**Hand-over note: folding quadcopter with loudspeaker and camera**

I visited an equipment house that supplies fire brigades, police and farm contractors. It wants a 25 kg class quadcopter that speaks to people on the ground, films them, and carries loads between jobs. It expects 150 a year. The price should sit in the middle of the market: cost matters, but a cheap machine that wears loose would come back to them.

What they need:

- Carry 10 kg. Their load frames hang from four M4 screws on a 124 × 164 mm rectangle under the belly.
- Run at 44.4 V, which their chargers serve.
- Hover 15 minutes with the full load and 35 minutes without.
- Full thrust of at least 1.6 times the loaded weight, for gusts.
- No more than 17.5 kg ready to fly without load, so that two people can lift it easily.
- Folded, with propellers and landing gear on, fit a vehicle locker 550 × 550 × 480 mm high.
- One person unfolds it and changes the battery without tools, and is ready to fly in five minutes.
- The loudspeaker takes at least 30 W and aims anywhere from level to straight down.
- The camera gives a steady picture from straight down to above the horizon, and 120° to either side.
- Survive a fully loaded landing at 3 g on one side of the gear.
- Work in dust and showers.

Crews fold it several times a day, often with gloves on. The buyer does its own repairs, so damaged propellers, camera and loudspeaker must come off as units.

On our side: we are a light-metal machining and assembly shop. We can't cut or lay up carbon fibre, and there is tooling money only for simple moulds and dies, without slides.

The designer's answer:

## Weight, thrust and the locker

I allow 15.6 kg for the aircraft. With 10 kg it weighs 25.6 kg, or 251 N, so each rotor carries 63 N in a hover. The gust reserve asks for 100 N a rotor. A 3 g landing on one side puts 753 N on one skid. The locker then decides how the arms fold.

## Propellers set the endurance

I choose 24 inch (610 mm) propellers. Air passes each disc at √(62.8 / (2 × 1.2 × 0.292)) = 9.5 m/s. Times 251 N, that is 2.4 kW ideal, or about 3.6 kW at two thirds overall efficiency: 80 A. Empty, the same sum gives about 40 A with the electronics.

A 33 Ah pack used to 80% then lasts 33 × 0.8 × 60 / 80 = 20 minutes loaded and 40 empty. Propellers of 18 inches would fold more easily, but need a third more power and give only 30 minutes empty.

The pack must also fit a compact body. In 214 × 134 × 79 mm, semi-solid cells hold 33 Ah and weigh 5 kg. Lithium polymer cells hold about 22 Ah in that room, which is 26 minutes empty.

The motors stand on a 720 mm square, which leaves 110 mm between neighbouring propeller tips.

## Four long arms that fold past each other

The fold axes stand on a 258 mm square, and each arm measures 327 mm from fold axis to rotor. With all arms on one level, each along its own side of the body, a folded pod would have to stop before the next root: 258 − 44 − 19 = 195 mm of arm at most. That puts the motors 534 mm apart, and 610 mm discs would overlap.

So the rear arms lie 38 mm above the front ones. Rear arms fold forward and front arms rearward, each through 135°. The front motors hang inverted. Upright, their folded blades would lie 377 mm above ground, level with the top of the upper arms' locking sleeves.

Folded size is 484 mm over the pod noses, 487 mm over the feet, 427 mm to the top propeller screws and 470 mm to the top of the compass.

## A lock without play

A spring plunger is quicker to use, but it needs clearance: 0.1 mm at 51 mm from the pivot becomes 0.6 mm at the rotor, and wear adds to it. Instead, the open tube lies in a threaded trough. A hand-turned M35 × 1.5 sleeve screws over both, and its inner cone squeezes the trough onto the tube. The price is 12 turns an arm, and 40 mm sleeves on axes 38 mm apart must be parked end to end before folding.

The tube is 30 × 2 mm in 7075-T6. At 115 N, just over full thrust, bending where it leaves the root is 115 × 276 / 1,155 = 27 MPa. A carbon tube would save about 60 g an arm, but we can't work it.

Moulded clips of glass-filled nylon hold the folded arms. I expect them to let go at about 50 N, roughly twice what a hanging arm asks.

## Decks that carry the arms

The same 115 N puts 115 × 382 mm = 44 N m on each root's fixing. Hung on one 3 mm plate, with a 100 mm strip working, that is 290 MPa, too much for 6061-T6. So every root is screwed and pinned between two decks. The couple becomes 44 / 0.038 = 1.16 kN in each plate.

The front roots sit between nose deck and mid deck, the rear roots between mid deck and top deck. Two pairs of web bars return the outer decks' forward forces to the mid deck. The 90 mm below the mid deck takes the battery; the 35 mm above it takes most of the electronics.

Decks and belly are routed from 3 mm 6061 sheet. The side panels carry little and are 2 mm phenolic laminate.

## Rotor drives

Each pod has a direct-drive outrunner of 150 rpm per volt, rated 2 N m and 3.5 N m at peak. I estimate 1.9 N m for 61 N of thrust, so a loaded hover takes 1.96 N m. That leaves almost no continuous reserve. The peak gives about 112 N, and 4 × 112 / 251 = 1.8 times the weight.

Two 10 × 22 × 6 mm bearings carry the shaft. An end screw and washer hold it in upright and inverted pods alike. The speed controller is bonded to a finned heat sink that also forms the tube's saddle.

A blade weighs about 41 g and pulls 1.7 kN at 5,500 rpm. Its eye then sees 1,700 / ((24.5 − 9.1) × 6) = 18 MPa; the neck beside it, which also bends, sees an estimated 41 MPa. That moulded PA6-GF30 carries both for life isn't shown: the stress peak at the hole, fatigue, creep, damp and heat must be worked in, and eye and neck thickened if the sum asks for it, before blades are spun above full speed as a test. A bronze bush spreads the pin's load.

## Loudspeaker and camera under the belly

A folded horn with a 35 W driver tilts in a fork. At about 0.6 kg, with its centre at most 60 mm off the axis, it asks 0.35 N m; a 15 m/s wind across the flare adds about 135 Pa × 0.0135 m² × 0.09 m = 0.16 N m. The geared servo is rated 1 N m.

The camera has three direct-drive motors rated 0.03 N m. The worst known imbalance is the pitch motor beside the roll axis: about 50 g at 28 mm, or 0.014 N m. Four silicone balls carry the gimbal at an estimated 22 Hz, below the rotors' 52 to 92 Hz.

## Legs

Each leg leans 30° to a 440 mm track, which leaves room between the skids for horn, camera or load. At 753 N the leg plug sees 376 × 227 / 968 = 88 MPa. The posts that hold the leg socket see about 142 MPa at their screw holes, so plugs and posts are 7075. A threaded collar releases each leg.

## Power and leads

The pack feeds a heavy copper board through two 160 A plugs and a 300 A solid-state switch. At the 225 A peak each pod draws about 55 A through a 60 A plug. Pod leads run inside root and tube and pass beside the pivot pin. A wave in the tube takes up their change in length as the arm opens.

## Making 150 a year

Roots, pods, sockets and compass mast are turned and milled. Canopy, nose, flare, blades, clips and feet justify simple moulds; cross holes are drilled afterwards, so no slides are needed. The other covers and the horn shells are printed in PA12. Tees, gimbal arms and camera shells are investment cast. Lock sleeves, leg collars and clamp caps are cut from extrusions with dies of our own.

## Assembly and service

Roots go on the mid deck first, then webs, nose deck, leg sockets, electronics, belly and sides. Arms arrive with their pods on, and are plugged in while the body is open. Top deck, canopy, legs, horn, gimbal and propellers follow. The compass mast is screwed to the canopy from inside, with its foot bedded in sealant, and the compass lead is plugged in before the canopy closes.

The battery slides out on a tray through a tail door with a quarter-turn latch. The door is narrow enough to drop between the folded blades. A propeller comes off whole by four screws. Horn and gimbal unplug at the belly.

## Check against the brief

- **Payload and its seats:** seats met, four M4 nuts at 124 × 164 mm; payload missed. Lifting 10 kg takes 98% of the motors' continuous torque, and over people 2% is too little: the motors must be stronger, sized for heat and gusts and tested on a hot day, and will weigh more. Take-off mass is 25.6 kg, so where 25.0 kg is a legal limit the load drops to 9.4 kg, less what the stronger motors and larger arms add. Does that limit bind the buyer?
- **44.4 V:** met, 12 cells × 3.7 V.
- **Endurance:** 20 and 40 minutes calculated at 15.6 kg; to be tested. At 17.0 kg the empty hover takes about 45 A, which gives just 33 × 0.8 × 60 / 45 = 35 minutes.
- **Thrust reserve:** 1.8 calculated; to be tested.
- **Mass:** 15.6 kg allowed against 17.5, but the empty endurance leaves at most 17.0 − 15.6 = 1.4 kg for stronger motors and larger arms; to be weighed.
- **Folded size:** met as drawn, 484 × 487 × 470 mm against 550 × 550 × 480; to be checked again with the stronger motors and the larger arms.
- **Tool-free use:** met with the horn parked 39° down; left level, its mouth blocks the open battery door, so the controller parks it at every landing and after each use on the ground. Five minutes, with 48 sleeve turns in all, is to be timed.
- **Gloves and daily folding:** open. The sleeves have flutes and a thumb rib, and 3 mm of thread to spare for wear. Latch wing and battery plugs are to be tried in gloves, and given larger grips if they slip. Aluminium threads can seize in grit, so their coating must be chosen by a folding test in dust.
- **Loudspeaker:** met in flight, 35 W and 0 to 90°. Near 65° the mouth clears the ground plane by under 2 mm, so for landing and on the ground the controller tilts it no further down than 39°.
- **Camera:** angles met, 90° down, 30° up and 150° each way, but a free view is missed. Near 118° to either side a leg stands in the picture, from about 70° to 135° its skid crosses it some 30° below the horizon, and between about 10° and 90° the inverted front rotors turn in it from 8° above the horizon up. Will the buyer turn the aircraft to see past them? A free view needs a new layout of legs and front rotors, at a price. Steadiness is to be tested.
- **3 g landing:** calculated for plugs and posts only, with the load at the skid's middle. A touchdown on the skid's end, which also bends the leg fore and aft, and the socket screws, sockets, leg tubes and tees must still be worked out; then to be tested in a drop.
- **Dust and showers:** missed. Covers only lap, and the tail door has open vents. The seams need gaskets, the open bores of the roots seals round their leads, and the vents rain baffles with filters; the sealing is then to be tested, and the pack's warmth checked.
- **Unit repairs:** met for propellers, camera and loudspeaker.
- **Cost:** not costed; parts, labour and tooling at 150 a year must be priced and compared with mid-market machines.

Two more risks need early tests. An arm tube alone has a stiffness of 3 × 71,700 × 17,300 / 276³ = 177 N/mm; with a 0.8 kg pod that gives about 75 Hz, inside the rotors' range, so propeller balance matters. A chipped blade could still crack an arm, so the tubes need a larger diameter, to be worked out with root and pod; the locks grow too, and the arm levels must move further apart than 38 mm. Under the canopy the compass would sit 65 mm from the nearest pod plugs, and a false heading can steer the aircraft into people. So it stands on a short fixed mast, 121 mm from them, where a lead pair's stray field is (65 / 121)² = 29% as strong; the flight controller also corrects for the measured current. The heading is still to be tested at full current before any flight over people. The locker leaves 480 − 470 = 10 mm above the compass; if the new arms raise the body by more, the mast must get shorter.

Still open, and not yet in the model that follows:

- Motors, arm tubes and weather sealing hold up its release, as do the sums still owed for blades, landing gear and cost.
- So do the buyer's answers on the 25.0 kg limit and the side view, which can change load and layout.

design.py (build123d, millimetres) builds the pieces and their assembly, and ends with product, the parts list, where each made piece names the folder of its shop programs. Its other words: bodies: what moves as one, the first standing still; joins: how the copies of a body hold; joints: a tree, each at 0 in the pose drawn; stops: copies that meet at the end of a range; followers: pushed along until they touch; cables: drawn only; order: each copy with the way it comes from, and how far; show: about six seconds of the product at work; limbs: a latch, tab or flap that bends as part of its piece; carries: the load of its use; yearly: how many are made in a year; spec: the ratings, loads, sizes and flows of such a product; drives: what moves each axis; tools: tool points with their payload; balances: it walks, flies, swims or balances. Part 1 of 4:

FILE: design.py
"""Folding quadcopter, 25 kg class, with tilting loudspeaker and three-axis camera. It stands folded, nose toward +x."""

import math
from functools import cache

from build123d import *


# ---------------------------------------------------------------- layout
TUBE_D, TUBE_BORE = 30, 26
PIVOT = 129  # the four fold axes stand on a square
ARM = 327  # fold axis to rotor axis: open, the motors stand on a 720 mm square
FOLD = 135
ROOT_H, PLATE_T, PANEL_T = 35, 3, 2
LOW_Z = 319  # front arms
HIGH_Z = LOW_Z + ROOT_H + PLATE_T  # rear arms
BELLY_Z = 243.5
FLOOR_Z = BELLY_Z + PLATE_T
MID_Z = LOW_Z + ROOT_H / 2
BAY_Z = MID_Z + PLATE_T
TOP_Z = HIGH_Z + ROOT_H / 2
ROOF_Z = TOP_Z + PLATE_T
NOSE_DECK_Z = LOW_Z - ROOT_H / 2 - PLATE_T
HALF_W = 100  # half the body's width
INNER_W = HALF_W - PANEL_T
SEAM, GLUE_GAP = 0.2, 0.1
PITCH = {2: 0.4, 2.5: 0.45, 3: 0.5, 4: 0.7, 6: 1}  # ISO coarse threads
CLEAR = {2: 2.4, 2.5: 2.9, 3: 3.4, 4: 4.5, 6: 6.4}  # ISO 273 clearance holes
PILOT = {2.2: 1.7, 2.9: 2.3}  # for thread-forming screws
CLINCH = {3: (4.2, 6.3, 1.5), 4: (5.4, 7.9, 2)}  # self-clinching nuts: hole, body and its height
SLIP = 0.1  # a locating pin's play in the piece that is laid on it
CSK = 2.24  # ISO 10642 head over thread diameter

# ---------------------------------------------------------------- fold joint, x along the open arm from the pivot
LOCK_D, LOCK_PITCH = 35, 1.5  # M35 x 1.5
ROOT_BACK, ROOT_NECK, ROOT_SHOULDER, ROOT_END = -69, -35, 12, 51
ROOT_THREAD = (16, 39)
ROOT_BAR, NECK_D, NOSE_D = 50, 38, (33, 31.6)
TROUGH_D, TROUGH_FROM, TROUGH_LIP, ROOT_BORE = 30.2, -28, 5, 20
ROOT_SIDE, EAR_R, FORK_FROM, FORK_R = 12.5, 7, -30, 4.2
ROOT_HOLES, FRAME_TAP = [(-42, -13), (-63, -13), (-58, 4)], 8.5  # M4 above and below
ROOT_PINS, ROOT_PIN = [(-52.5, -13), (-65, 7)], (4, 8)  # spring pins locate it in both decks
PIN_D, PIN_HEAD, PIN_THREAD, PIN_KEY, PIN_WASHER = 5, (9, 2.4), 3, 3, (4.3, 9, 0.8)
BUSH_D, BUSH_L, BUSH_TOP = 7, 3.5, 14.4
COLLAR_X, COLLAR_SPIGOT, COLLAR_BORE = (-7, 7), 40, 22  # spigot and bore
COLLAR_PIN, COLLAR_PIN_X, TUBE_SCREW_X = (3, 6), 27, -56  # a pin clocks the tube on its collar, a screw the pod on the tube
CABLE_NOTCH = (6, 13, 3.4)  # depth past the pivot, height, corner
SLEEVE_D, SLEEVE_L, SLEEVE_GRIP, SLEEVE_TIP, SLEEVE_BORE = 40, 38, 29, 33.6, 30.3
FLUTES, FLUTE_R, FLUTE_DEPTH = 30, 1.3, 0.7
THUMB_W, THUMB_R, THUMB_L = 7, 22.5, 19
SLEEVE_THREAD, SLEEVE_SEAT, TAKE_UP = 16, 33, 3  # the cone seats with TAKE_UP of thread to spare
RING_BORE, RING_CORD, RING_AT, RING_GROOVE = 29.5, 1.5, 35.3, 2
LEAD_IN_L, LEAD_IN_ANGLE, LEAD_IN_R = 1.5, 20, 0.4  # ISO 3601-2, on each tube end that this O-ring is pushed over
SLEEVE_PARKED, SLEEVE_TURNED = (151, 151, 109, 109), (60, 60, 10, 10)
CLIP_W, CLIP_T, CLIP_MOUTH, CLIP_GRIP = 12, 3, 27, 0.03
CLIP_FOOT, CLIP_WALL, CLIP_ACCESS = 16, 2.4, 5.5

# ---------------------------------------------------------------- pod, x outward along the arm, z toward the propeller
POD_D, POD_H, POD_ROOM_D, POD_ROOM_H = 70, 15, 58, 11.5
NECK_X, NECK_W, NECK_Z, SOCKET_X = -84, 40, -17, -42
POD_NOSE_X, POD_NOSE_W, POD_NOSE_Z, LAMP_H = 44, 28, -10.5, 13
LUG_X, LUG_W, LUG_Z = (-84, -64), 50, -8
FIN_ROOT, FIN_TIP, FIN_PITCH, FIN_GAP, SIDE_FIN_Y = -4.5, -15, 4.6, 3.2, 17.4
FIN_SLOTS = [k * FIN_PITCH for k in range(-7, 8)]
SIDE_SLOTS = [k * FIN_PITCH for k in range(-13, -7)]
LUG_SLOTS = [k * FIN_PITCH for k in range(-17, -13)]
POD_FILLET, POD_BOSS = 4.2, (6, 14)
CLAMP_HOLES = [(x, y) for x in LUG_SLOTS[::2] for y in (-21, 21)]
CAP_GAP, CAP_SKIRT, CAP_W, CAP_H, CAP_FRONT = 0.4, 4, 34, 17, -35.2
POD_SCREW_R, POD_SCREW_SEAT, POD_PIN = 32, 8, (2.5, 6)
LAMP_HOLES, LAMP_Z = [(39, -7.5), (39, 7.5)], 5
LEAD_WINDOW, LAMP_WINDOW = (16, 9), (7, 9)
PHASE_Y, PHASE_PLUG, PHASE_Z, PHASE_PITCH = 22, (20, 8), (4, 8, 13), 6  # three-pole plug: its tip, shoulder and back
TOWER_D, TOWER_TOP, TOWER_BORE = 28, 38, 19.5
BEARING, WAVE_GAP = (10, 22, 6), 1  # 6900, and the room for its wave washer
STATOR_D, STATOR_Z, SLOTS, POLES = 62, (17, 35), 24, 28  # 6218 outrunner
COIL_R, COIL_Z = (18, 28), (15.4, 36.6)
BELL_D, BELL_BORE, BELL_Z, MAGNET_BORE = 68.5, 66, (16.5, 38.5), 62.6
FAN_D, FAN_ROOT, FAN_GROOVES, FAN_GROOVE_W, BELL_TOP = 67, 61, (39.6, 42.9), 1.6, 46.5
BELL_SPIGOT, BELL_GRIP, BELL_ROOM_D, BELL_WEB = 35.4, 0.08, 58, 40.3
VENTS, VENT_R, VENT_D, FAN_PORTS, FAN_PORT_R, FAN_PORT_D, FAN_PORT_DEPTH = 6, 21, 10, 12, 28.5, 6.4, 9.7
SHAFT_FOOT, SHAFT_HEAD, SPACER_D = 12, (14, 2), 13.5
HUB_D, HUB_T, HUB_SPAN, HUB_W, HUB_SCREW_AT, HUB_TURN = 31, 7.5, 44, 17, (11.3, 3.6), 14
EYE_D, EYE_T, BLADE_PIN, NYLON_T, HUB_PLATE_T, SHOULDER_L = 24.5, 6, 5, 1, 2.5, 14
BLADE_BUSH_D = 9
DRAG_CORD, DRAG_GAP = 2, 1.6  # an O-ring, squeezed 20%, gives each blade its drag
HUB_TOP = BELL_TOP + HUB_T
EYE_Z = HUB_TOP + NYLON_T + EYE_T / 2
HUB_PLATE_Z = HUB_TOP + 2 * NYLON_T + EYE_T + DRAG_GAP
# 24 inch blade, undercambered for 115 N a rotor at 5,500 rpm: station, leading edge y and z, trailing edge y and z, rise of the back, drop of the face
BLADE = [(4, 11, 0, -11, 0, 2.4, 2.4), (14, 11.5, 0.3, -15.5, -0.6, 2.9, 2.1), (28, 12.5, 2.2, -24, -5.5, 3.8, 1.1), (46, 14, 4.2, -34, -11.5, 4, -0.1),
         (68, 15, 5, -39, -13.5, 4.1, -1), (100, 15, 4.6, -39, -11.2, 3.7, -1.5), (140, 14, 3.4, -36, -8.1, 3.2, -1.6), (180, 13, 2, -32, -6.2, 2.8, -1.6),
         (220, 11, 0.5, -27.5, -5.3, 2.3, -1.4), (252, 8, -0.8, -23, -5, 1.8, -1.1), (272, 4, -1.9, -18.5, -4.7, 1.2, -0.7), (283, -2.5, -2.9, -13, -4.1, 0.6, -0.2)]
BLADE_CURVE = [(0, 0), (0.1, 0.62), (0.33, 1), (0.65, 0.72), (1, 0)]  # share of the chord, share of the rise
BLADE_EDGE = 1
BLADE_SWING = ((108, 143.5), (126, 116))  # past straight, until it meets the hub, its plate or a screw: upper and lower rotor, outer and inner blade
SPLAY = (3.5, 6.5)  # the outer and inner blade of a lower rotor rest clear of the leg

# ---------------------------------------------------------------- body
PANEL_REAR, PANEL_FRONT, PANEL_TOP, PANEL_BREAK, PANEL_KNEE = -111, 116, 381, 17, 280
PANEL_FOOT = (-105, 104)
ROOT_NOTCH_X, LEG_NOTCH = 79, (41.2, 267.2)
CANOPY_LUGS, CANOPY_LUG_Z, COVER_LUG_X, COVER_LUG_Z = (-70, 2), 376, 99, 256
POST, POST_X, UPPER_POST_X = (12, 10), 30, 14
WEB, WEB_AT, WEB_PITCH, WEB_TAP = (26, 10), (51, 92), 16, 10.5
STANDOFF_AF, STUD = 7, (9, 1.6)  # length and relief of its stud
POST_Y = INNER_W - POST[1] / 2
WALL, DRAFT, LUG_T, LUG_H, SNOUT_LUG_T = 2.2, 0.7, 3.2, 8, 4.1
CROWN_Z, CROWN_X, CROWN_W = 414.5, (-53, 49), 45
SHOULDER_Z, SHOULDER_X = 396.5, (-40, 27)
BROW_X, BROW_W, BROW_Z = -159, 52, (383, 391)
NOSE_X, NOSE_W, NOSE_KNEE, NOSE_FOOT, NOSE_TOP = 149, 60, 277, 110, 346
TAIL_X, TAIL_W, TAIL_KNEE, TAIL_HEEL = -146, 60, 302, (-138, 266)
BROW_HOLES, SNOUT_HOLES = [(-139, -46), (-139, 46)], [(134, -25), (134, 25)]
WELL_D, WELL_FLOOR = 6.4, 2.5
SWITCH_D, SWITCH_Z, CREASE_BEVEL = 12, 318, 0.4
TAIL_VENTS = [307 + 8 * k for k in range(6)]
DOOR_W, DOOR_HINGE, KNUCKLE_D, KNUCKLE_L, DOOR_PIN, DOOR_RIB, DOOR_GAP = 143.6, (-104.5, FLOOR_Z), 6, 14, (2.5, 24), (64.5, 67.5), 0.3
DOOR_SPINE, DOOR_CROSS_Z, LATCH_D = (4, 10.5), 369, 19
DOOR_HEEL = [(-PLATE_T, -7), (-PLATE_T, 1), (-21.5, 12.5), (-6.5, -7)]  # from the hinge: it meets the belly when the door lies level, and runs out into its wall
LATCH_Z, LATCH_KNOB, LATCH_SEAT, LATCH_HOLES, CAM, CAM_AT = 362, 16, 3, [(0, -13), (0, 13)], (16.5, 8, 2), 6.2
CORNER_R, DECK_REAR, ARM_LEAD_SLOT, GROMMET_HOLE = 3.5, -124, (47, 79, 40, 14), 11
HORN_LEAD, GIMBAL_LEAD, BUTTON_LEAD, BELLY_SOCKET_D, BELLY_PLUG_H = (-47, 84), (34, 79.5), (120, 0), 10, 11
PAYLOAD_SEATS = (62, 82)  # four M4 threads round the centre of gravity
# 12S 33 Ah of semi-solid pouch cells, 650 Wh a litre; a 22 Ah lithium polymer pack has the same size. 4.7 mm stay free over its straps and 3.5 at each side
BATTERY, BATTERY_X, BATTERY_PAD = (214, 134, 79), 2, (36, 110, 3)
TRAY_T, TRAY_W, TRAY_LIFT, TRAY_WALLS, TRAY_LEAD, TRAY_SLOTS = 2.28, 138.4, 3, (52, 62), (14, 7), (36, 9, 50, 20)
TRAY_L = BATTERY[0] + 2 * (BATTERY_PAD[2] + TRAY_T)
TRAY_REAR, TRAY_FRONT = BATTERY_X - TRAY_L / 2, BATTERY_X + TRAY_L / 2
HANDLE, HANDLE_Z, STRAP_Y, STRAP_W, STRAP_T = (88, 28, 8), 43, 22, 20, 1
RAIL_Y, RAIL_LIP, RAIL_FRONT, RAIL_HOLES = (58, 69.6, 71.6), 15.5, 92, (84, 64)
BOARD, BOARD_X, BOARD_LIFT, BOARD_HOLES = (78, 96, 2), -48, 12, (34.5, 43.5)
POD_SOCKET_X, POD_SOCKET_Y, MAIN_SOCKET_X, MAIN_SOCKET_Y, AUX_SOCKET, SENSE_Y = {-1: -4, 1: 18}, 32, -27, 24, (25.5, 9), -14  # on the board
MAIN_SWITCH, MAIN_SWITCH_X, MAIN_SWITCH_HOLES, TERMINALS, TERMINAL_D = (56, 66, 10), -7, 28, [(-16, 0), (3, 0)], 13  # under the board, which is bolted to its M6 terminals
# connectors, pins at the origin and mouth toward +x: width, height, socket's length, plug's length, pin pitch, hole in the board, the side in y of the plus pole
QS9, XT60, XT30 = (28, 13, 22, 20, 14, 6.5, 1), (15.6, 8.3, 15.4, 15, 7.2, 2.7, 1), (10.2, 5.2, 14, 9, 5, 1.9, -1)
PILOT_BOX, PILOT_X, PAD_T = (40, 54, 14), 32, 3  # flight controller
CONVERTER, CONVERTER_X, CONVERTER_HOLES = (40, 60, 14), 90, 24
RADIO, RADIO_X, RADIO_HOLES = (26, 56, 12), -112, 22
GNSS_D, GNSS_H, GNSS_X, GNSS_HOLES = 54, 14, 20, 16
MAST_D, MAST_L, MAST_STEM, MAST_BORE, MAST_FOOT, MAST_HEAD = 42, 41.5, 16, 12, 5, 2.5  # holds the compass above the canopy, away from the power leads

# ---------------------------------------------------------------- landing gear, z up the leg from the skid's axis
TRACK, LEG_LEAN, SKID_L = 440, 30, 312
FOOT_D, FOOT_L, FOOT_END = 47, 48, 5
SKID_Z = FOOT_D / 2
TEE_D, TEE_L, TEE_H, TEE_FLOOR, TEE_PIN_Z, TEE_PIN_X, TEE_PIN_LEAN = 34.4, 39, 51, 17, 28, 9, 15
TEE_BLEND, TEE_PIN_D = [(19.2, 16), (17.9, 19), (17, 25)], 3  # half length and height of the sections where the stem meets the skid
LEG_TOP, LEG_FLANGE, PLUG_SPIGOT, PLUG_TOP, PLUG_BORE = 224, 3, 30, 266, 21
LEG_KEY_Z, LEG_KEY_D, LEG_KEY_GRIP, SOCKET_SHOULDER, SOCKET_MIDDLE, SOCKET_THREAD = 263, 4, 0.02, 259, 18, (239, 255)
SOCKET_W, SOCKET_INNER, SOCKET_TOP, SOCKET_NOSE, SOCKET_BOLTS = 2 * POST_X - POST[0], 72, 294, (103, 263.5), (261, 288)

# ---------------------------------------------------------------- loudspeaker, z toward the mouth from the tilt axis
HORN_X, HORN_Z, HORN_TILT = -47, 172, 39
SHELL = [(0, -48), (38, -48), (42, -44), (43, -36), (43, -10), (42, 25)]
FLARE = [(39.8, 22), (41.3, 50), (46, 80), (51.3, 100), (57.8, 120), (66.5, 140), (72.5, 151)]
MOUTH_D, MOUTH_Z = 148.6, 153.5
DRIVER_D, DRIVER_Z, DRIVER_HOLE_R, THROAT_D, FLARE_SCREW_R = 50, (18, 44), 20.5, 18, 34
REFLECTOR_R, REFLECTOR_Z, SOUND_TUBE = 29, (74, 132), (14, 112)
SHELL_SCREWS = [(-30, -28), (30, -28)]
SERVO, SERVO_TOP, SERVO_TABS, SERVO_DISC = (20, 40, 36), -35, [(x, z) for x in (-5, 5) for z in (-34, 14)], 20  # standard 40 x 20 servo
AMPLIFIER, AMPLIFIER_Y = (30, 34), 24
CHEEK_Y, CHEEK_W, CHEEK_D, CHEEK_BLEND, CHEEK_TOP, COVER_T, COVER_SCREW_X = (46, 56.5), 20, 41, 30, 219, 2, 16.8
RECESS_D, RECESS_Y, TRUNNION = 27, 48.5, (26, 16, 11)
FORK_PLATE, FORK_T, FORK_EAR, CHEEK_SEAM = (-37, 32, 47), 6, (12, 7), 208
FORK_HOLES, CHANNEL = [(x, y) for x in (-26, 26) for y in (-54, 54)], (9, 5.4)  # the channel passes the lead's small plug

# ---------------------------------------------------------------- gimbal, from the point where its yaw and roll axes meet
GIMBAL_X, GIMBAL_Z, GIMBAL_POSE = 74.5, 159.5, (8, 6, 3)
MOTOR_D, MOTOR_H, MOTOR_BASE, MOTOR_BORE, MOTOR_HOLE_R = 24, 13, 5, 6, 7
YAW_TOP, YAW_CAN_D, YAW_CAN_Z, WEB_T, LID_T = 60, 33, 36, 2, 1.2
MOUNT_D, MOUNT_NECK_D, MOUNT_RING_Z, MOUNT_TOP, MOUNT_STUD, YAW_SEAM_Z = 40, 31, 68.5, 80.5, (6, 1.5), 41
DAMPER_AT, DAMPER_BALL, DAMPER_H, DAMPER_HOLE, MOUNT_LUG_T = (14, 26), 11, 8, 6.2, 2
GIMBAL_RANGE = {"yaw": (-150, 150), "roll": (-40, 40), "pitch": (-90, 30)}
STOP_R, STOP_HALF, STOP_H, OVERRUN = (12.9, 14.25), 10, 2.5, 2  # each axis ends on a lug in an arc slot, a little past its range
ROLL_CAN_D, ROLL_CAN_X, ROLL_HUB_D, ROLL_HUB_X = 31, (-47.5, -27.5), 23, -17.5
YAW_ARM, ROLL_ARM = [(-15, 40.5), (-26, 40.5), (-44, 19.5), (-44, 12)], [(-22, -8), (-22, -19), (-10, -34.5), (0, -34.5)]
GROOVE_W = 2.4  # for the leads
PITCH_CAN_D, PITCH_Y, ARM_SCREWS = 28.5, (-20, -23, -38), [(-16, -4), (-16, 4)]
CAMERA_X, CAMERA_D, CAMERA_WALL, BARREL_D, BARREL_L, BEZEL = 11, 51, 1.8, 36, 24.5, (37.5, 3.5, 28)
CAMERA_BROW = (3, 12.5)  # from its crown the ball falls straight to the barrel
CAMERA_SCREWS, CAMERA_SEAT, SENSOR_X, SENSOR_HOLES = [(-7, -16), (-7, 16)], 8, (-12, 9), [(-8, -8), (-8, 8)]

UP, DOWN = (Align.CENTER, Align.CENTER, Align.MIN), (Align.CENTER, Align.CENTER, Align.MAX)
X, Y, Z = Vector(1, 0, 0), Vector(0, 1, 0), Vector(0, 0, 1)
SIDES = (-1, 1)


# ================================================================ features that many pieces share
def sin(degrees):
    return math.sin(math.radians(degrees))


def cos(degrees):
    return math.cos(math.radians(degrees))


def tan(degrees):
    return math.tan(math.radians(degrees))


def ring_of(radius, count, start=0):
    return [(radius * cos(start + 360 * k / count), radius * sin(start + 360 * k / count)) for k in range(count)]


def at_z(points, z):
    return [(x, y, z) for x, y in points]


def both_sides(half):
    """A whole outline from its +y half."""
    return [*half, *[(x, -y) for x, y in reversed(half)]]


def facing(way, points):
    return [Plane(point, z_dir=way).location for point in points]


def outline(points, plane=Plane.XY, rounded=0, corners=None):
    """A polygon, with all its corners, or the numbered ones, rounded."""
    with BuildSketch(plane) as sketch:
        Polygon(*points, align=None)
        if rounded:
            chosen = points if corners is None else [points[k] for k in corners]
            fillet([v for v in sketch.vertices() if any(math.dist((v.X, v.Y), p) < 0.01 for p in chosen)], rounded)
    return sketch.sketch


def spin(profile, axis=Axis.Z, mode=Mode.ADD):
    """Revolves a half section, given as (radius, place along the axis)."""
    radial = X if axis.direction != X else Y
    revolve(outline(profile, Plane((0, 0, 0), x_dir=radial, z_dir=radial.cross(axis.direction))), axis, mode=mode)


def slab(points, z0, z1, rounded=0, mode=Mode.ADD):
    extrude(outline(points, Plane.XY.offset(z0), rounded), z1 - z0, dir=Z, mode=mode)


def block(x, y, z, mode=Mode.ADD):
    """A box between two limits on each axis."""
    with Locations((sum(x) / 2, sum(y) / 2, sum(z) / 2)):
        Box(abs(x[1] - x[0]), abs(y[1] - y[0]), abs(z[1] - z[0]), mode=mode)


def boss(d, height, way, points):
    with Locations(*facing(way, points)):
        Cylinder(d / 2, height, align=UP)


def bore(d, depth, way, points):
    """Holes into a face that looks along way."""
    with Locations(*facing(way, points)):
        Cylinder(d / 2, depth, align=DOWN, mode=Mode.SUBTRACT)


def tapped(d, depth, way, points):
    """Blind threads, with the tap drill's run-on."""
    bore(d, depth, way, points)
    bore(d - PITCH[d], depth + 2 * PITCH[d], way, points)


def countersunk(d, depth, way, points):
    bore(CLEAR[d], depth, way, points)
    with Locations(*facing(way, points)):
        Cone(d / 2, CSK * d / 2, (CSK - 1) * d / 2, align=DOWN, mode=Mode.SUBTRACT)


def sector(place, radii, angles, heights, mode=Mode.ADD):
    """Part of a ring about a place's z axis."""
    section = outline([(radii[0], heights[0]), (radii[1], heights[0]), (radii[1], heights[1]), (radii[0], heights[1])], Plane.XZ.rotated((0, 0, angles[0])))
    revolve(place * section, Axis(place.position, heading(place, Z)), angles[1] - angles[0], mode=mode)


def band(path, width, plane):
    """A strip of even width along a path with rounded bends."""
    with BuildSketch(plane) as strip:
        with BuildLine():
            FilletPolyline(*path, radius=5)
            offset(amount=width / 2, side=Side.BOTH)
        make_face()
    return strip.sketch


# ================================================================ where things stand
# Arms in the order rear right, rear left, front right, front left. One root serves all four, two of them upside down.
ARMS = ["rear right", "rear left", "front right", "front left"]
CORNERS = [(-1, -1), (-1, 1), (1, -1), (1, 1)]
PIVOTS = [Vector(sx * PIVOT, sy * PIVOT, HIGH_Z if sx < 0 else LOW_Z) for sx, sy in CORNERS]
ROOTS = [Plane(p, x_dir=(sx, sy, 0), z_dir=(0, 0, sx * sy)).location for p, (sx, sy) in zip(PIVOTS, CORNERS)]
TUBES = [root * Rot(0, 0, FOLD) for root in ROOTS]
UPRIGHT = [Plane(p, x_dir=(-sx, 0, 0), z_dir=(0, 0, -sx)).location for p, (sx, sy) in zip(PIVOTS, CORNERS)]
PODS = [place * Pos(ARM, 0, 0) for place in UPRIGHT]
ROTORS = [pod * Rot(0, 0, -sy * HUB_TURN) for pod, (sx, sy) in zip(PODS, CORNERS)]
SLEEVES = [place * Pos(x, 0, 0) * Rot(-sy * turn, 0, 0) * Rot(0, 90, 0) * Rot(0, 0, 180) for place, x, turn, (sx, sy) in zip(UPRIGHT, SLEEVE_PARKED, SLEEVE_TURNED, CORNERS)]
LEGS = [Rot(0, 0, turn) * Pos(0, -TRACK / 2, SKID_Z) * Rot(-LEG_LEAN, 0, 0) for turn in (0, 180)]
FORK = Pos(HORN_X, 0, HORN_Z)
HORN = FORK * Rot(0, -90 - HORN_TILT, 0)
MOUNT = Pos(GIMBAL_X, 0, GIMBAL_Z)
YAW = MOUNT * Rot(0, 0, GIMBAL_POSE[0])
ROLL = YAW * Rot(GIMBAL_POSE[1], 0, 0)
CAMERA = ROLL * Pos(CAMERA_X, 0, 0) * Rot(0, -GIMBAL_POSE[2], 0)
BOARD_AT = Pos(BOARD_X, 0, BAY_Z + BOARD_LIFT)
TRAY = Pos(BATTERY_X, 0, FLOOR_Z + TRAY_LIFT)
MAST = Pos(GNSS_X, 0, CROWN_Z)
LATCH = Plane((TAIL_X + WALL + LATCH_SEAT, 0, LATCH_Z), x_dir=Z, z_dir=X).location


def point(place, *xyz):
    return (place * Pos(*xyz)).position


def heading(place, way):
    return point(place, *way) - place.position


def root_holes(arms, which=(0, 1, 2)):
    return [tuple(point(ROOTS[k], *ROOT_HOLES[h], 0))[:2] for k in arms for h in which]


def root_pins(arms):
    return [tuple(point(ROOTS[k], *pin, 0))[:2] for k in arms for pin in ROOT_PINS]


REAR, FRONT = (0, 1), (2, 3)
LOWER_POSTS = [(x * POST_X, y * POST_Y) for y in SIDES for x in SIDES]
UPPER_POSTS = [(UPPER_POST_X, y * POST_Y) for y in SIDES]
WEB_PLACES = [(WEB_AT[0], y * WEB_AT[1]) for y in SIDES]
WEB_HOLES = [(x * WEB_PITCH / 2, 0) for x in SIDES]
WEB_POINTS = [(x + dx, y) for x, y in WEB_PLACES for dx, _ in WEB_HOLES]
BOARD_POSTS = [(BOARD_X + x * BOARD_HOLES[0], y * BOARD_HOLES[1]) for x in SIDES for y in SIDES]
CONVERTER_POINTS = [(CONVERTER_X, y * CONVERTER_HOLES) for y in SIDES]
ROOF_POINTS = [(RADIO_X, y * RADIO_HOLES) for y in SIDES]
GNSS_POINTS, MAST_HOLES = [(0, y * GNSS_HOLES) for y in SIDES], [(x * GNSS_HOLES, 0) for x in SIDES]  # in the mast's head and foot
SWITCH_POINTS = [(BOARD_X + MAIN_SWITCH_X, y * MAIN_SWITCH_HOLES) for y in SIDES]
RAIL_POINTS = [(x * RAIL_HOLES[0], y * RAIL_HOLES[1]) for y in SIDES for x in (-1, 0, 1)]
PAYLOAD_POINTS = [(x * PAYLOAD_SEATS[0], y * PAYLOAD_SEATS[1]) for x, y in CORNERS]
FORK_POINTS = [(HORN_X + x, y) for x, y in FORK_HOLES]
MOUNT_LUGS = [(x * DAMPER_AT[0], y * DAMPER_AT[1]) for x, y in CORNERS]
DAMPER_POINTS = [(GIMBAL_X + x, y) for x, y in MOUNT_LUGS]
# x and z of the screws in a side panel
FRAME_SCREWS = [(POST_X, LOW_Z), (UPPER_POST_X, HIGH_Z)]
CANOPY_SCREWS = [(x, CANOPY_LUG_Z) for x in CANOPY_LUGS]
NOSE_SCREWS = [(COVER_LUG_X, COVER_LUG_Z)]
TAIL_SCREWS = [(-COVER_LUG_X, COVER_LUG_Z), (-COVER_LUG_X, LOW_Z)]
CLIP_POINTS = [(-POST_X, HIGH_Z), (-POST_X, LOW_Z)]
MOTOR_HOLES, MOTOR_LEAD = ring_of(MOTOR_HOLE_R, 3, 60), (MOTOR_HOLE_R, 0)
POD_SCREWS, POD_PINS = ring_of(POD_SCREW_R, 4, 45), [(0, y * POD_SCREW_R) for y in SIDES]
HUB_SCREWS = [(x * HUB_SCREW_AT[0], y * HUB_SCREW_AT[1]) for x, y in CORNERS]
HUB_PINS = [(0, -HUB_SPAN / 2), (0, HUB_SPAN / 2)]


def on_side(points, side, y):
    return [(x, side * y, z) for x, z in points]


@cache
def make_belly_plate():
    notch_x, notch_y = LEG_NOTCH[0] / 2, SOCKET_INNER - 2
    rear, front = PANEL_FOOT[0] + 4.5, NOSE_FOOT - 4.5
    half = [(rear, INNER_W), (-notch_x, INNER_W), (-notch_x, notch_y), (notch_x, notch_y), (notch_x, INNER_W), (front, INNER_W)]
    with BuildPart() as plate:
        slab(both_sides(half), 0, PLATE_T, rounded=2)
        bore(CLEAR[4], PLATE_T, Z, at_z(LOWER_POSTS + root_holes(REAR + FRONT, [1]), PLATE_T))
        bore(CLINCH[3][0], PLATE_T, Z, at_z(FORK_POINTS + RAIL_POINTS, PLATE_T))
        bore(CLINCH[4][0], PLATE_T, Z, at_z(PAYLOAD_POINTS, PLATE_T))
        bore(DAMPER_HOLE, PLATE_T, Z, at_z(DAMPER_POINTS, PLATE_T))
        bore(BELLY_SOCKET_D + SLIP, PLATE_T, Z, at_z([HORN_LEAD, GIMBAL_LEAD], PLATE_T))
    return plate.part


@cache
def make_mid_deck():
    half = [(DECK_REAR + 20, 50), (DECK_REAR, 58), (DECK_REAR, 80), (-109, INNER_W - 0.5), (112, INNER_W - 0.5), (143, 58)]
    slot_x, slot_y, slot_l, slot_w = ARM_LEAD_SLOT
    with BuildPart() as plate:
        slab(both_sides(half), 0, PLATE_T, rounded=CORNER_R)
        with BuildSketch():  # the leads of front arms and gimbal come up here
            with Locations((slot_x, slot_y), (slot_x, -slot_y)):
                SlotOverall(slot_l, slot_w)
        extrude(amount=PLATE_T, mode=Mode.SUBTRACT)
        bore(CLEAR[4], PLATE_T, Z, at_z(LOWER_POSTS + UPPER_POSTS + WEB_POINTS + root_holes(REAR + FRONT), PLATE_T))
        bore(CLEAR[3], PLATE_T, Z, at_z(SNOUT_HOLES, PLATE_T))
        bore(ROOT_PIN[0] + SLIP, PLATE_T, Z, at_z(root_pins(REAR + FRONT), PLATE_T))
        bore(GROMMET_HOLE, PLATE_T, Z, at_z([HORN_LEAD, BUTTON_LEAD], PLATE_T))
        countersunk(3, PLATE_T, -Z, at_z(BOARD_POSTS + CONVERTER_POINTS + SWITCH_POINTS, 0))
    return plate.part


@cache
def make_top_deck():
    edge, notch, front = INNER_W - 0.8, INNER_W - LUG_T - 1.8, WEB_AT[0] + WEB[0] / 2
    notches = [(x + dx * (LUG_H / 2 + 1), y) for x in CANOPY_LUGS for dx, y in ((-1, edge), (-1, notch), (1, notch), (1, edge))]
    with BuildPart() as plate:
        slab(both_sides([(-150, 54), (-109, edge), *notches, (front, edge), (front, 84), (front - 10, 74)]), 0, PLATE_T, rounded=1.8)
        with BuildSketch():  # hand opening over the power plugs
            with Locations((BOARD_X - 2, 0)):
                RectangleRounded(80, 116, 15)
            with Locations((LATCH.position.X + CAM_AT - SLIP, 0)):  # the door's cam turns into this slot
                RectangleRounded(4, 2 * CAM[0], 1.8, align=(Align.MIN, Align.CENTER))
        extrude(amount=PLATE_T, mode=Mode.SUBTRACT)
        bore(CLEAR[4], PLATE_T, Z, at_z(UPPER_POSTS + WEB_POINTS + root_holes(REAR), PLATE_T))
        bore(CLEAR[3], PLATE_T, Z, at_z(ROOF_POINTS, PLATE_T))
        bore(ROOT_PIN[0] + SLIP, PLATE_T, Z, at_z(root_pins(REAR), PLATE_T))
        bore(CLINCH[3][0], PLATE_T, Z, at_z(BROW_HOLES, PLATE_T))
    return plate.part


@cache
def make_nose_deck():
    """Ties the front roots to each other and to the lower webs, round the battery, and stops the tray"""
    inner, rear, strap = BATTERY[1] / 2 + 3.5, WEB_AT[0] - WEB[0] / 2, STRAP_W / 2 + 3
    notch = [(TRAY_FRONT + dx, STRAP_Y + dy) for dx, dy in ((0, -strap), (4, -strap), (4, strap), (0, strap))]
    half = [*notch, (TRAY_FRONT, inner), (rear, inner), (rear, INNER_W - 0.5), (112, INNER_W - 0.5), (140, 62)]
    with BuildPart() as plate:
        slab(both_sides(half), 0, PLATE_T, rounded=1.7)
        bore(CLEAR[4], PLATE_T, Z, at_z(root_holes(FRONT) + WEB_POINTS, PLATE_T))
        bore(ROOT_PIN[0] + SLIP, PLATE_T, Z, at_z(root_pins(FRONT), PLATE_T))
    return plate.part


def side_panel(face):
    """Lies flat, with the body's x and z as its x and y; face is the z of its outside."""
    leg_x, leg_top = LEG_NOTCH[0] / 2, LEG_NOTCH[1]
    low, high = [(z - ROOT_H / 2 - 0.3, z + ROOT_H / 2 + 0.3) for z in (LOW_Z, HIGH_Z)]
    edge = [(PANEL_FOOT[0], BELLY_Z), (-leg_x, BELLY_Z), (-leg_x, leg_top), (leg_x, leg_top), (leg_x, BELLY_Z), (PANEL_FOOT[1], BELLY_Z), (PANEL_FRONT, PANEL_KNEE),
            (PANEL_FRONT, low[0]), (ROOT_NOTCH_X, low[0]), (ROOT_NOTCH_X, low[1]), (PANEL_FRONT, low[1]), (PANEL_FRONT, BAY_Z), (PANEL_BREAK, PANEL_TOP),
            (PANEL_REAR, PANEL_TOP), (PANEL_REAR, high[1]), (-ROOT_NOTCH_X, high[1]), (-ROOT_NOTCH_X, high[0]), (PANEL_REAR, high[0]), (PANEL_REAR, PANEL_KNEE)]
    with BuildPart() as panel:
        extrude(outline(edge, rounded=1.7, corners=(2, 3, 8, 9, 15, 16)), PANEL_T, dir=Z)
        countersunk(2.5, PANEL_T, Z if face else -Z, at_z(FRAME_SCREWS + CANOPY_SCREWS + NOSE_SCREWS + TAIL_SCREWS, face))
        bore(CLEAR[3], PANEL_T, Z, at_z(CLIP_POINTS, PANEL_T))
    return panel.part


@cache
def make_right_panel():
    return side_panel(PANEL_T)


@cache
def make_left_panel():
    return side_panel(0)


def post(height, cross, thread):
    """A bar between two plates, with a cross thread for the side panel."""
    with BuildPart() as bar:
        Box(*POST, height, align=UP)
        tapped(4, FRAME_TAP, Z, [(0, 0, height)])
        tapped(4, FRAME_TAP, -Z, [(0, 0, 0)])
        bore(thread, POST[1], Y, [(0, POST[1] / 2, cross)])
    return bar.part


def leg_post(thread):
    with BuildPart() as bar:
        add(post(MID_Z - FLOOR_Z, LOW_Z - FLOOR_Z, thread))
        bore(CLEAR[4], POST[0], X, [(POST[0] / 2, 0, z - FLOOR_Z) for z in SOCKET_BOLTS])
    return bar.part


@cache
def make_leg_post():
    return leg_post(2.5)


@cache
def make_deck_post():
    return post(ROOT_H, ROOT_H / 2, 2.5)


@cache
def make_lower_web():
    """The front arms pull the nose deck forward, the rear arms push the top deck forward. Bolted together through the mid deck,
    two webs make a beam that returns both forces to it"""
    with BuildPart() as web:
        Box(*WEB, ROOT_H, align=UP)
        bore(CLEAR[4], ROOT_H, Z, at_z(WEB_HOLES, ROOT_H))
    return web.part


@cache
def make_upper_web():
    with BuildPart() as web:
        Box(*WEB, ROOT_H, align=UP)
        tapped(4, FRAME_TAP, Z, at_z(WEB_HOLES, ROOT_H))
        tapped(4, WEB_TAP, -Z, at_z(WEB_HOLES, 0))
    return web.part


def standoff(height):
    """Hexagon pillar, M4 stud above and M4 thread below"""
    with BuildPart() as pillar:
        with BuildSketch():
            RegularPolygon(STANDOFF_AF / 2, 6, major_radius=False)
        extrude(amount=height)
        spin([(0, height), (1.5, height), (1.5, height + STUD[1]), (2, height + STUD[1]), (2, height + STUD[0] - 0.5), (1.5, height + STUD[0]), (0, height + STUD[0])])
        tapped(4, FRAME_TAP, -Z, [(0, 0, 0)])
    return pillar.part


@cache
def make_rear_standoff():
    return standoff(MID_Z - FLOOR_Z)


@cache
def make_front_standoff():
    return standoff(NOSE_DECK_Z - FLOOR_Z)


TRAY_BEND = TRAY_L / 2 - 2 * TRAY_T
HANDLE_POINTS = [(y * HANDLE[0] / 2, HANDLE_Z) for y in SIDES]


def tray_plan(rear, front):
    """The front end is narrower, and finds its way between the rails."""
    return both_sides([(rear, TRAY_W / 2), (TRAY_BEND - TRAY_LEAD[0], TRAY_W / 2), (TRAY_BEND, TRAY_W / 2 - TRAY_LEAD[1]), (front, TRAY_W / 2 - TRAY_LEAD[1])])


def tray_slots():
    with BuildSketch() as slots:
        with GridLocations(*TRAY_SLOTS[2:], 4, 5):
            SlotOverall(*TRAY_SLOTS[:2])
    return slots.sketch


@cache
def make_battery_tray():
    """A drawer with a smooth floor; its two walls hold the pack lengthwise"""
    (rear, front), end = TRAY_WALLS, TRAY_L / 2
    with BuildPart() as tray:
        extrude(outline([(-end, rear), (-end, 0), (end, 0), (end, front), (0, front)], Plane.XZ, rounded=2 * TRAY_T, corners=(1, 2)), TRAY_W / 2, both=True)
        room = [(TRAY_T - end, rear), (TRAY_T - end, TRAY_T), (end - TRAY_T, TRAY_T), (end - TRAY_T, front + 1), (-end, front + 1), (-end, rear)]
        extrude(outline(room, Plane.XZ, rounded=TRAY_T, corners=(1, 2)), TRAY_W, both=True, mode=Mode.SUBTRACT)
        slab(tray_plan(-end, end), 0, front, mode=Mode.INTERSECT)
        extrude(tray_slots(), TRAY_T, mode=Mode.SUBTRACT)
        countersunk(3, TRAY_T, X, [(TRAY_T - end, y, z) for y, z in HANDLE_POINTS])
    return tray.part


@cache
def make_left_rail():
    """Runner and side guide for the tray; its round rear end is the tray's ramp and the door's knuckle"""
    (inner, guide, outer), (hinge_x, hinge_z) = RAIL_Y, DOOR_HINGE
    with BuildPart() as rail:
        block((hinge_x, RAIL_FRONT), (inner, outer), (FLOOR_Z, FLOOR_Z + TRAY_LIFT))
        boss(KNUCKLE_D, outer - inner, Y, [(hinge_x, inner, hinge_z)])
        slab([(hinge_x + 1, outer - 1), (hinge_x + 12, guide), (RAIL_FRONT, guide), (RAIL_FRONT, outer), (hinge_x + 1, outer)], FLOOR_Z, FLOOR_Z + RAIL_LIP)
        bore(DOOR_PIN[0], outer - inner, Y, [(hinge_x, outer, hinge_z)])
        countersunk(3, TRAY_LIFT, Z, at_z(RAIL_POINTS[3:], FLOOR_Z + TRAY_LIFT - SEAM))
        bore(CSK * 3, SEAM, Z, at_z(RAIL_POINTS[3:], FLOOR_Z + TRAY_LIFT))
    return rail.part


@cache
def make_right_rail():
    with BuildPart() as rail:
        mirror(make_left_rail(), Plane.XZ)
    return rail.part


def foam_pad(length, width, thickness):
    with BuildPart() as pad:
        with BuildSketch():
            RectangleRounded(length, width, 3)
        extrude(amount=thickness)
    return pad.part


@cache
def make_controller_pad():
    return foam_pad(PILOT_BOX[0] - 4, PILOT_BOX[1] - 4, PAD_T)


@cache
def make_battery_pad():
    return foam_pad(*BATTERY_PAD)


SOCKETS_ON_BOARD = [*[(QS9, Pos(MAIN_SOCKET_X, y * MAIN_SOCKET_Y, BOARD[2]) * Rot(0, 0, 180)) for y in SIDES], (XT30, Pos(*AUX_SOCKET, BOARD[2])),
                    *[(XT60, Pos(POD_SOCKET_X[sx], sy * POD_SOCKET_Y, BOARD[2]) * Rot(0, 0, 90 * sy)) for sx, sy in CORNERS]]


def pole(size, place, sign, along=0):
    """Where a connector's plus (sign 1) or minus pole (-1) lies, so far along from its pins."""
    return point(place, along, sign * size[6] * size[4] / 2, size[1] / 2)


@cache
def make_power_board():
    with BuildPart() as board:
        with BuildSketch():
            RectangleRounded(*BOARD[:2], 3)
            with GridLocations(2 * BOARD_HOLES[0], 2 * BOARD_HOLES[1], 2, 2):
                Circle(1.6, mode=Mode.SUBTRACT)
        extrude(amount=BOARD[2])
        for size, place in SOCKETS_ON_BOARD:
            bore(size[5], BOARD[2], Z, [point(place, 0, side * size[4] / 2, 0) for side in SIDES])
        bore(CLEAR[6], BOARD[2], Z, at_z(TERMINALS, BOARD[2]))
    return board.part


# ================================================================ faceted covers: each facet by three points of the left side
def wall_facet(a, b, z, lean=0):
    """An upright facet through a and b at height z, leaning in toward the top."""
    return [(*a, z), (*b, z), (a[0], a[1] - 10 * tan(lean), z + 10)]


def slope_facet(a, b):
    """A facet that runs right across, through two points (x, z)."""
    return [(a[0], 0, a[1]), (b[0], 0, b[1]), (a[0], 10, a[1])]


def outward(facet):
    a, b, c = map(Vector, facet)
    normal = (b - a).cross(c - a).normalized()
    return normal * math.copysign(1, normal.dot(a - Vector(0, 0, LOW_Z)))


def bevel_facet(corner, one, other):
    """A narrow facet along the crease of two others, which runs through corner."""
    normal, along = (outward(one) + outward(other)).normalized(), outward(one).cross(outward(other))
    start = Vector(corner) - normal * CREASE_BEVEL
    return [start, start + along, start + normal.cross(along)]


SHOULDERS, CROWNS = [(x, HALF_W, SHOULDER_Z) for x in SHOULDER_X], [(x, CROWN_W, CROWN_Z) for x in CROWN_X]
CANOPY_FACETS = [
    slope_facet((0, CROWN_Z), (10, CROWN_Z)),
    slope_facet((CROWN_X[0], CROWN_Z), (BROW_X, BROW_Z[1])),
    slope_facet((CROWN_X[1], CROWN_Z), (NOSE_X, NOSE_TOP)),
    [*SHOULDERS, CROWNS[0]],
    [SHOULDERS[0], CROWNS[0], (BROW_X, BROW_W, BROW_Z[1])],
    [SHOULDERS[1], CROWNS[1], (82, HALF_W, 372)],
    wall_facet((0, HALF_W), (10, HALF_W), HIGH_Z, DRAFT),
    wall_facet((PANEL_REAR - 2, HALF_W), (BROW_X, BROW_W), TOP_Z, 2 * DRAFT),
    wall_facet((PANEL_FRONT, HALF_W), (NOSE_X, NOSE_W), BAY_Z, 2 * DRAFT),
    slope_facet((BROW_X, BROW_Z[0]), (BROW_X + 10 * tan(DRAFT), BROW_Z[0] + 10)),
    slope_facet((NOSE_X, BAY_Z), (NOSE_X - 10 * tan(DRAFT), BAY_Z + 10)),
]
CANOPY_FACETS += [bevel_facet(CROWNS[1], CANOPY_FACETS[5], neighbour) for neighbour in CANOPY_FACETS[2:4]]
CANOPY_RIM = [(BROW_X - 2.6, BROW_Z[0] + 1.6), (TAIL_X, TOP_Z + SEAM), (PANEL_REAR - SEAM, TOP_Z + SEAM), (PANEL_REAR, PANEL_TOP + SEAM),
              (PANEL_BREAK, PANEL_TOP + SEAM), (PANEL_FRONT, BAY_Z + SEAM), (NOSE_X + 3, BAY_Z + SEAM)]
NOSE_FACETS = [
    slope_facet((NOSE_X, NOSE_KNEE), (NOSE_X, BAY_Z)),
    slope_facet((NOSE_X, NOSE_KNEE), (NOSE_FOOT, BELLY_Z)),
    wall_facet((PANEL_FRONT, HALF_W), (NOSE_X, NOSE_W), BAY_Z),
    wall_facet((PANEL_FOOT[1], HALF_W), (PANEL_FOOT[1] + 10, HALF_W - 10 * tan(DRAFT)), BAY_Z),
]
NOSE_RIM = [(PANEL_FOOT[1] + SEAM, BELLY_Z), (PANEL_FRONT + SEAM, PANEL_KNEE), (PANEL_FRONT + SEAM, NOSE_DECK_Z + 2.5), (122, NOSE_DECK_Z + 2.7), (122, BAY_Z)]
TAIL_FACETS = [
    slope_facet((TAIL_X, TAIL_KNEE), (TAIL_X, TOP_Z)),
    slope_facet((TAIL_X, TAIL_KNEE), TAIL_HEEL),
    slope_facet(TAIL_HEEL, (PANEL_FOOT[0], BELLY_Z)),
    wall_facet((PANEL_REAR, HALF_W), (TAIL_X, TAIL_W), BAY_Z),
    wall_facet((PANEL_FOOT[0], HALF_W), (PANEL_FOOT[0] - 10, HALF_W - 10 * tan(DRAFT)), BAY_Z),
]
TAIL_RIM = [(PANEL_FOOT[0] - SEAM, BELLY_Z), (PANEL_REAR - SEAM, PANEL_KNEE), (PANEL_REAR - SEAM, MID_Z + 2.3), (-119.5, MID_Z + 2.5), (-119.5, TOP_Z - SEAM)]


def faceted(facets, inset=0):
    """The solid behind a set of facets and their mirror images; inset gives the room inside a wall."""
    with BuildPart() as solid:
        block((-200, 200), (-150, 150), (200, 450))
        for points in facets:
            a, normal = Vector(points[0]), outward(points)
            for side in SIDES if abs(normal.Y) > 1e-6 else (1,):
                split(bisect_by=Plane((a.X, side * a.Y, a.Z), z_dir=(normal.X, side * normal.Y, normal.Z)).offset(-inset), keep=Keep.BOTTOM)
    return solid.part


def across(points, half=120):
    """A side view, drawn right through the body."""
    with BuildPart() as prism:
        extrude(outline(points, Plane.XZ), half, both=True)
    return prism.part


def lugs(places, size, length):
    """Drafted tongues that grow from their tips toward a cover's wall."""
    with BuildPart() as tongues:
        with BuildSketch(*places):
            Rectangle(*size)
        extrude(amount=length, taper=-0.5)
    return tongues.part


def cones(points, z, d, height):
    """Drafted pillars."""
    with BuildPart() as pillars:
        with Locations(*at_z(points, z)):
            Cone(d / 2, d / 2 + height * tan(DRAFT), height, align=UP)
    return pillars.part


def cover_side(rim, x, half=120):
    """All that lies between an end cover's rim and the plane x."""
    return across([*rim, (x, rim[-1][1]), (x, rim[0][1])], half)


def canopy_side():
    return across([*CANOPY_RIM, (CANOPY_RIM[-1][0], CROWN_Z + 10), (CANOPY_RIM[0][0], CROWN_Z + 10)])


LUG_Y = INNER_W - 0.1 - LUG_T / 2
WELLS = [(BROW_HOLES, ROOF_Z), (SNOUT_HOLES, BAY_Z)]


@cache
def canopy_moulding():
    skin = faceted(CANOPY_FACETS)
    with BuildPart() as shell:
        add(skin)
        add(faceted(CANOPY_FACETS, WALL), mode=Mode.SUBTRACT)
        add(canopy_side(), mode=Mode.INTERSECT)
        within = faceted(CANOPY_FACETS, WALL / 2)
        tips = [Plane((x, y * LUG_Y, CANOPY_LUG_Z - LUG_H / 2)) for x in CANOPY_LUGS for y in SIDES]
        add(lugs(tips, (LUG_H, LUG_T - 0.2), 30) & within)
        for points, z in WELLS:  # screw wells down to the decks
            add(cones(points, z, WELL_D + 3.2, 25) & within)
            add(cones(points, z + WELL_FLOOR, WELL_D, 25), mode=Mode.SUBTRACT)
            bore(CLEAR[3], WELL_FLOOR, -Z, at_z(points, z))
        bore(MAST_BORE, WALL + 1, Z, [point(MAST, 0, 0, 0)])  # the compass lead comes in here
        bore(CLEAR[3], WALL + 1, Z, [point(MAST, x, y, 0) for x, y in MAST_HOLES])
    return shell.part


def insert_holes(moulding, screws):
    """Drills a cover's lugs for M2.5 inserts."""
    with BuildPart() as cover:
        add(moulding)
        for side in SIDES:
            bore(3.5, LUG_T + 1, Y * side, on_side(screws, side, INNER_W + 0.2))
    return cover.part


@cache
def make_canopy():
    return insert_holes(canopy_moulding(), CANOPY_SCREWS)


@cache
def make_compass_mast():
    """The receiver's screws reach the head through two holes in the foot"""
    with BuildPart() as mast:
        spin([(MAST_BORE / 2, 0), (MAST_D / 2, 0), (MAST_D / 2, MAST_FOOT), (MAST_STEM / 2, MAST_FOOT), (MAST_STEM / 2, MAST_L - MAST_HEAD),
              (MAST_D / 2, MAST_L - MAST_HEAD), (MAST_D / 2, MAST_L), (MAST_BORE / 2, MAST_L)])
        bore(3, MAST_FOOT, Z, at_z(MAST_HOLES, MAST_FOOT))
        bore(WELL_D, MAST_FOOT, Z, at_z(GNSS_POINTS, MAST_FOOT))
        bore(CLEAR[3], MAST_HEAD, Z, at_z(GNSS_POINTS, MAST_L))
    return mast.part


def end_moulding(facets, rim, way, screws):
    """An end cover that draws along way, with lugs behind the side panels."""
    within = faceted(facets, WALL / 2)
    with BuildPart() as shell:
        add(faceted(facets))
        add(faceted(facets, WALL), mode=Mode.SUBTRACT)
        add(cover_side(rim, way * 170), mode=Mode.INTERSECT)
        tips = [Plane((x - way * LUG_H / 2, y * LUG_Y, z), x_dir=Z, z_dir=X * way) for x, z in screws for y in SIDES]
        add(lugs(tips, (LUG_H, LUG_T - 0.2), 40) & within)
    return shell.part

@cache
def nose_moulding():
    with BuildPart() as shell:
        add(end_moulding(NOSE_FACETS, NOSE_RIM, 1, NOSE_SCREWS))
        tips = [Plane((x - LUG_H / 2, y, MID_Z - 0.15 - SNOUT_LUG_T / 2), x_dir=Y, z_dir=X) for x, y in SNOUT_HOLES]
        add(lugs(tips, (LUG_H + 1, SNOUT_LUG_T), NOSE_X - 1 - SNOUT_HOLES[0][0] + LUG_H / 2))
        bore(SWITCH_D + 0.1, WALL, X, [(NOSE_X, 0, SWITCH_Z)])  # safety switch
    return shell.part


@cache
def make_nose_cover():
    with BuildPart() as cover:
        add(insert_holes(nose_moulding(), NOSE_SCREWS))
        bore(4, SNOUT_LUG_T + 1, Z, at_z(SNOUT_HOLES, MID_Z + 0.2))
    return cover.part


@cache
def tail_shell():
    """The tail, before it is parted into a door and two cheeks."""
    return insert_holes(end_moulding(TAIL_FACETS, TAIL_RIM, -1, TAIL_SCREWS), TAIL_SCREWS)


@cache
def make_tail_cover():
    """The battery door, narrow enough to drop open between the folded blades. Shut, its ribs hold the tray in"""
    (hinge_x, hinge_z), knuckle_y, tray = DOOR_HINGE, RAIL_Y[0] - DOOR_GAP, TRAY_REAR - DOOR_GAP
    rib = [(TAIL_X, 256), (tray, 256), (tray, 278), (DECK_REAR - 4, 300), (DECK_REAR - 4, MID_Z - 6), (DECK_REAR, MID_Z - 2), (DECK_REAR, BAY_Z + 2), (DECK_REAR - 8, BAY_Z + 10), (DECK_REAR - 8, TOP_Z - 2), (TAIL_X, TOP_Z - 2)]
    latch_points = [point(LATCH, x, y, 0) for x, y in LATCH_HOLES]
    with BuildPart() as ribs:
        for side in SIDES:
            extrude(outline(rib, Plane.XZ.offset(-side * DOOR_RIB[0])), DOOR_RIB[1] - DOOR_RIB[0], dir=Y * side)
        # a cross rib, under the canopy's screws and over the latch, and a spine spread the latch's pull
        for half, low, high in ((DOOR_RIB[0], DOOR_CROSS_Z, DOOR_CROSS_Z + WALL), (LATCH_D, DOOR_CROSS_Z, TOP_Z - SEAM), (DOOR_SPINE[0] / 2, TAIL_KNEE, LATCH_Z)):
            block((TAIL_X, TAIL_X + DOOR_SPINE[1]), (-half, half), (low, high))
        bore(LATCH_D + 1.6, DOOR_SPINE[1], -X, [(TAIL_X, 0, LATCH_Z)])
        add(faceted(TAIL_FACETS, WALL / 2), mode=Mode.INTERSECT)
    with BuildPart() as door:
        add(tail_shell())
        block((TAIL_X - 1, 0), (-DOOR_W / 2, DOOR_W / 2), (0, TOP_Z), Mode.INTERSECT)
        add(ribs.part)
        extrude(outline([(hinge_x + dx, hinge_z + dz) for dx, dz in DOOR_HEEL], Plane.XZ), knuckle_y, both=True)
        boss(6, LATCH_SEAT + 1, -X, latch_points)
        for side in SIDES:
            boss(KNUCKLE_D, KNUCKLE_L, -Y * side, [(hinge_x, side * knuckle_y, hinge_z)])
            bore(DOOR_PIN[0] + DOOR_GAP, KNUCKLE_L, Y * side, [(hinge_x, side * knuckle_y, hinge_z)])
            bore(KNUCKLE_D + 3 * DOOR_GAP, DOOR_W / 2, -Y * side, [(hinge_x, side * knuckle_y, hinge_z)])
        bore(LATCH_KNOB + 2 * DOOR_GAP, WALL, -X, [(TAIL_X, 0, LATCH_Z)])
        bore(PILOT[2.2], LATCH_SEAT + 1.4, X, latch_points)
        with BuildSketch(Plane.YZ.offset(TAIL_X)):  # the battery bay breathes here
            with Locations(*[(y * 24, z) for y in SIDES for z in TAIL_VENTS]):
                SlotOverall(36, 3)
        extrude(amount=WALL, mode=Mode.SUBTRACT)
    return door.part


@cache
def make_left_tail_cheek():
    with BuildPart() as cheek:
        add(tail_shell())
        split(bisect_by=Plane.XZ.offset(-DOOR_W / 2 - DOOR_GAP), keep=Keep.BOTTOM)
    return cheek.part


@cache
def make_right_tail_cheek():
    with BuildPart() as cheek:
        mirror(make_left_tail_cheek(), Plane.XZ)
    return cheek.part


# ================================================================ fold joint and arm
ROOT_TURNED = [(0, ROOT_BACK), (ROOT_BAR / 2, ROOT_BACK), (ROOT_BAR / 2, ROOT_NECK), (NECK_D / 2, ROOT_NECK), (NECK_D / 2, ROOT_SHOULDER - 1.5), (LOCK_D / 2, ROOT_SHOULDER),
               (LOCK_D / 2, ROOT_THREAD[1] - 1), (NOSE_D[0] / 2, ROOT_THREAD[1]), (NOSE_D[1] / 2, ROOT_END), (0, ROOT_END)]
ROOT_HOLLOW = [(ROOT_BORE / 2, ROOT_BACK), (ROOT_BORE / 2, TROUGH_FROM), (TROUGH_D / 2, TROUGH_FROM), (TROUGH_D / 2, ROOT_END)]


def root_plan():
    """Seen from above: the block, the ear round the pivot, and the trough, whose lips carry the thread past half a turn so that the sleeve can't slip off sideways."""
    back = -ROOT_H / 2
    edge = [(ROOT_BACK, ROOT_SIDE), (ROOT_BACK, -12.5), (ROOT_BACK + 5, back), (ROOT_END + 1, back), (ROOT_END + 1, 0.5), (ROOT_THREAD[1], TROUGH_LIP),
            (EAR_R + 2, TROUGH_LIP), (EAR_R - 3, EAR_R), (ROOT_NECK - 1, EAR_R), (ROOT_NECK - 7, ROOT_SIDE)]
    with BuildSketch() as plan:
        add(outline(edge, rounded=EAR_R - 0.3, corners=(6, 7, 8)))
    return plan.sketch


def fork_slot():
    """The arm swings out between the ears and the lips."""
    with BuildSketch(Plane.XZ) as slot:
        with Locations((FORK_FROM, 0)):
            RectangleRounded(ROOT_END + 6 - FORK_FROM, TROUGH_D, FORK_R, align=(Align.MIN, Align.CENTER))
    return slot.sketch


@cache
def make_hinge_root():
    with BuildPart() as root:
        spin(ROOT_TURNED, Axis.X)
        spin([(0, ROOT_BACK), *ROOT_HOLLOW, (0, ROOT_END)], Axis.X, Mode.SUBTRACT)
        with BuildSketch():
            add(root_plan())
            with Locations((ROOT_SHOULDER, 0)):  # the thread keeps its full round
                Rectangle(ROOT_END, ROOT_H, align=(Align.MIN, Align.MAX))
        extrude(amount=ROOT_H, both=True, mode=Mode.INTERSECT)
        for side in SIDES:
            block((ROOT_BACK, ROOT_SHOULDER), (-ROOT_H, ROOT_H), (side * ROOT_H / 2, side * ROOT_H), Mode.SUBTRACT)
        extrude(fork_slot(), ROOT_H, dir=Y, mode=Mode.SUBTRACT)
        bore(PIN_D, ROOT_H, Z, [(0, 0, ROOT_H / 2)])
        for side in SIDES:
            tapped(4, FRAME_TAP, Z * side, at_z(ROOT_HOLES[:2], side * ROOT_H / 2))
            bore(ROOT_PIN[0], ROOT_PIN[1] - PLATE_T, Z * side, at_z(ROOT_PINS, side * ROOT_H / 2))
        bore(4, ROOT_H, Z, at_z(ROOT_HOLES[2:], ROOT_H / 2))
    return root.part


COLLAR_MOUTH = [(COLLAR_BORE / 2, COLLAR_X[0] + 1.5), (COLLAR_BORE / 2 + 0.8, COLLAR_X[0])]  # eased, where the leads ride
COLLAR = [*COLLAR_MOUTH, (TUBE_D / 2 - 1.8, COLLAR_X[0]), (TUBE_D / 2, 0), (TUBE_D / 2, COLLAR_X[1]), ((TUBE_BORE - GLUE_GAP) / 2, COLLAR_X[1]),
          ((TUBE_BORE - GLUE_GAP) / 2, COLLAR_X[1] + COLLAR_SPIGOT - 0.6), (TUBE_BORE / 2 - 0.65, COLLAR_X[1] + COLLAR_SPIGOT), (COLLAR_BORE / 2, COLLAR_X[1] + COLLAR_SPIGOT)]
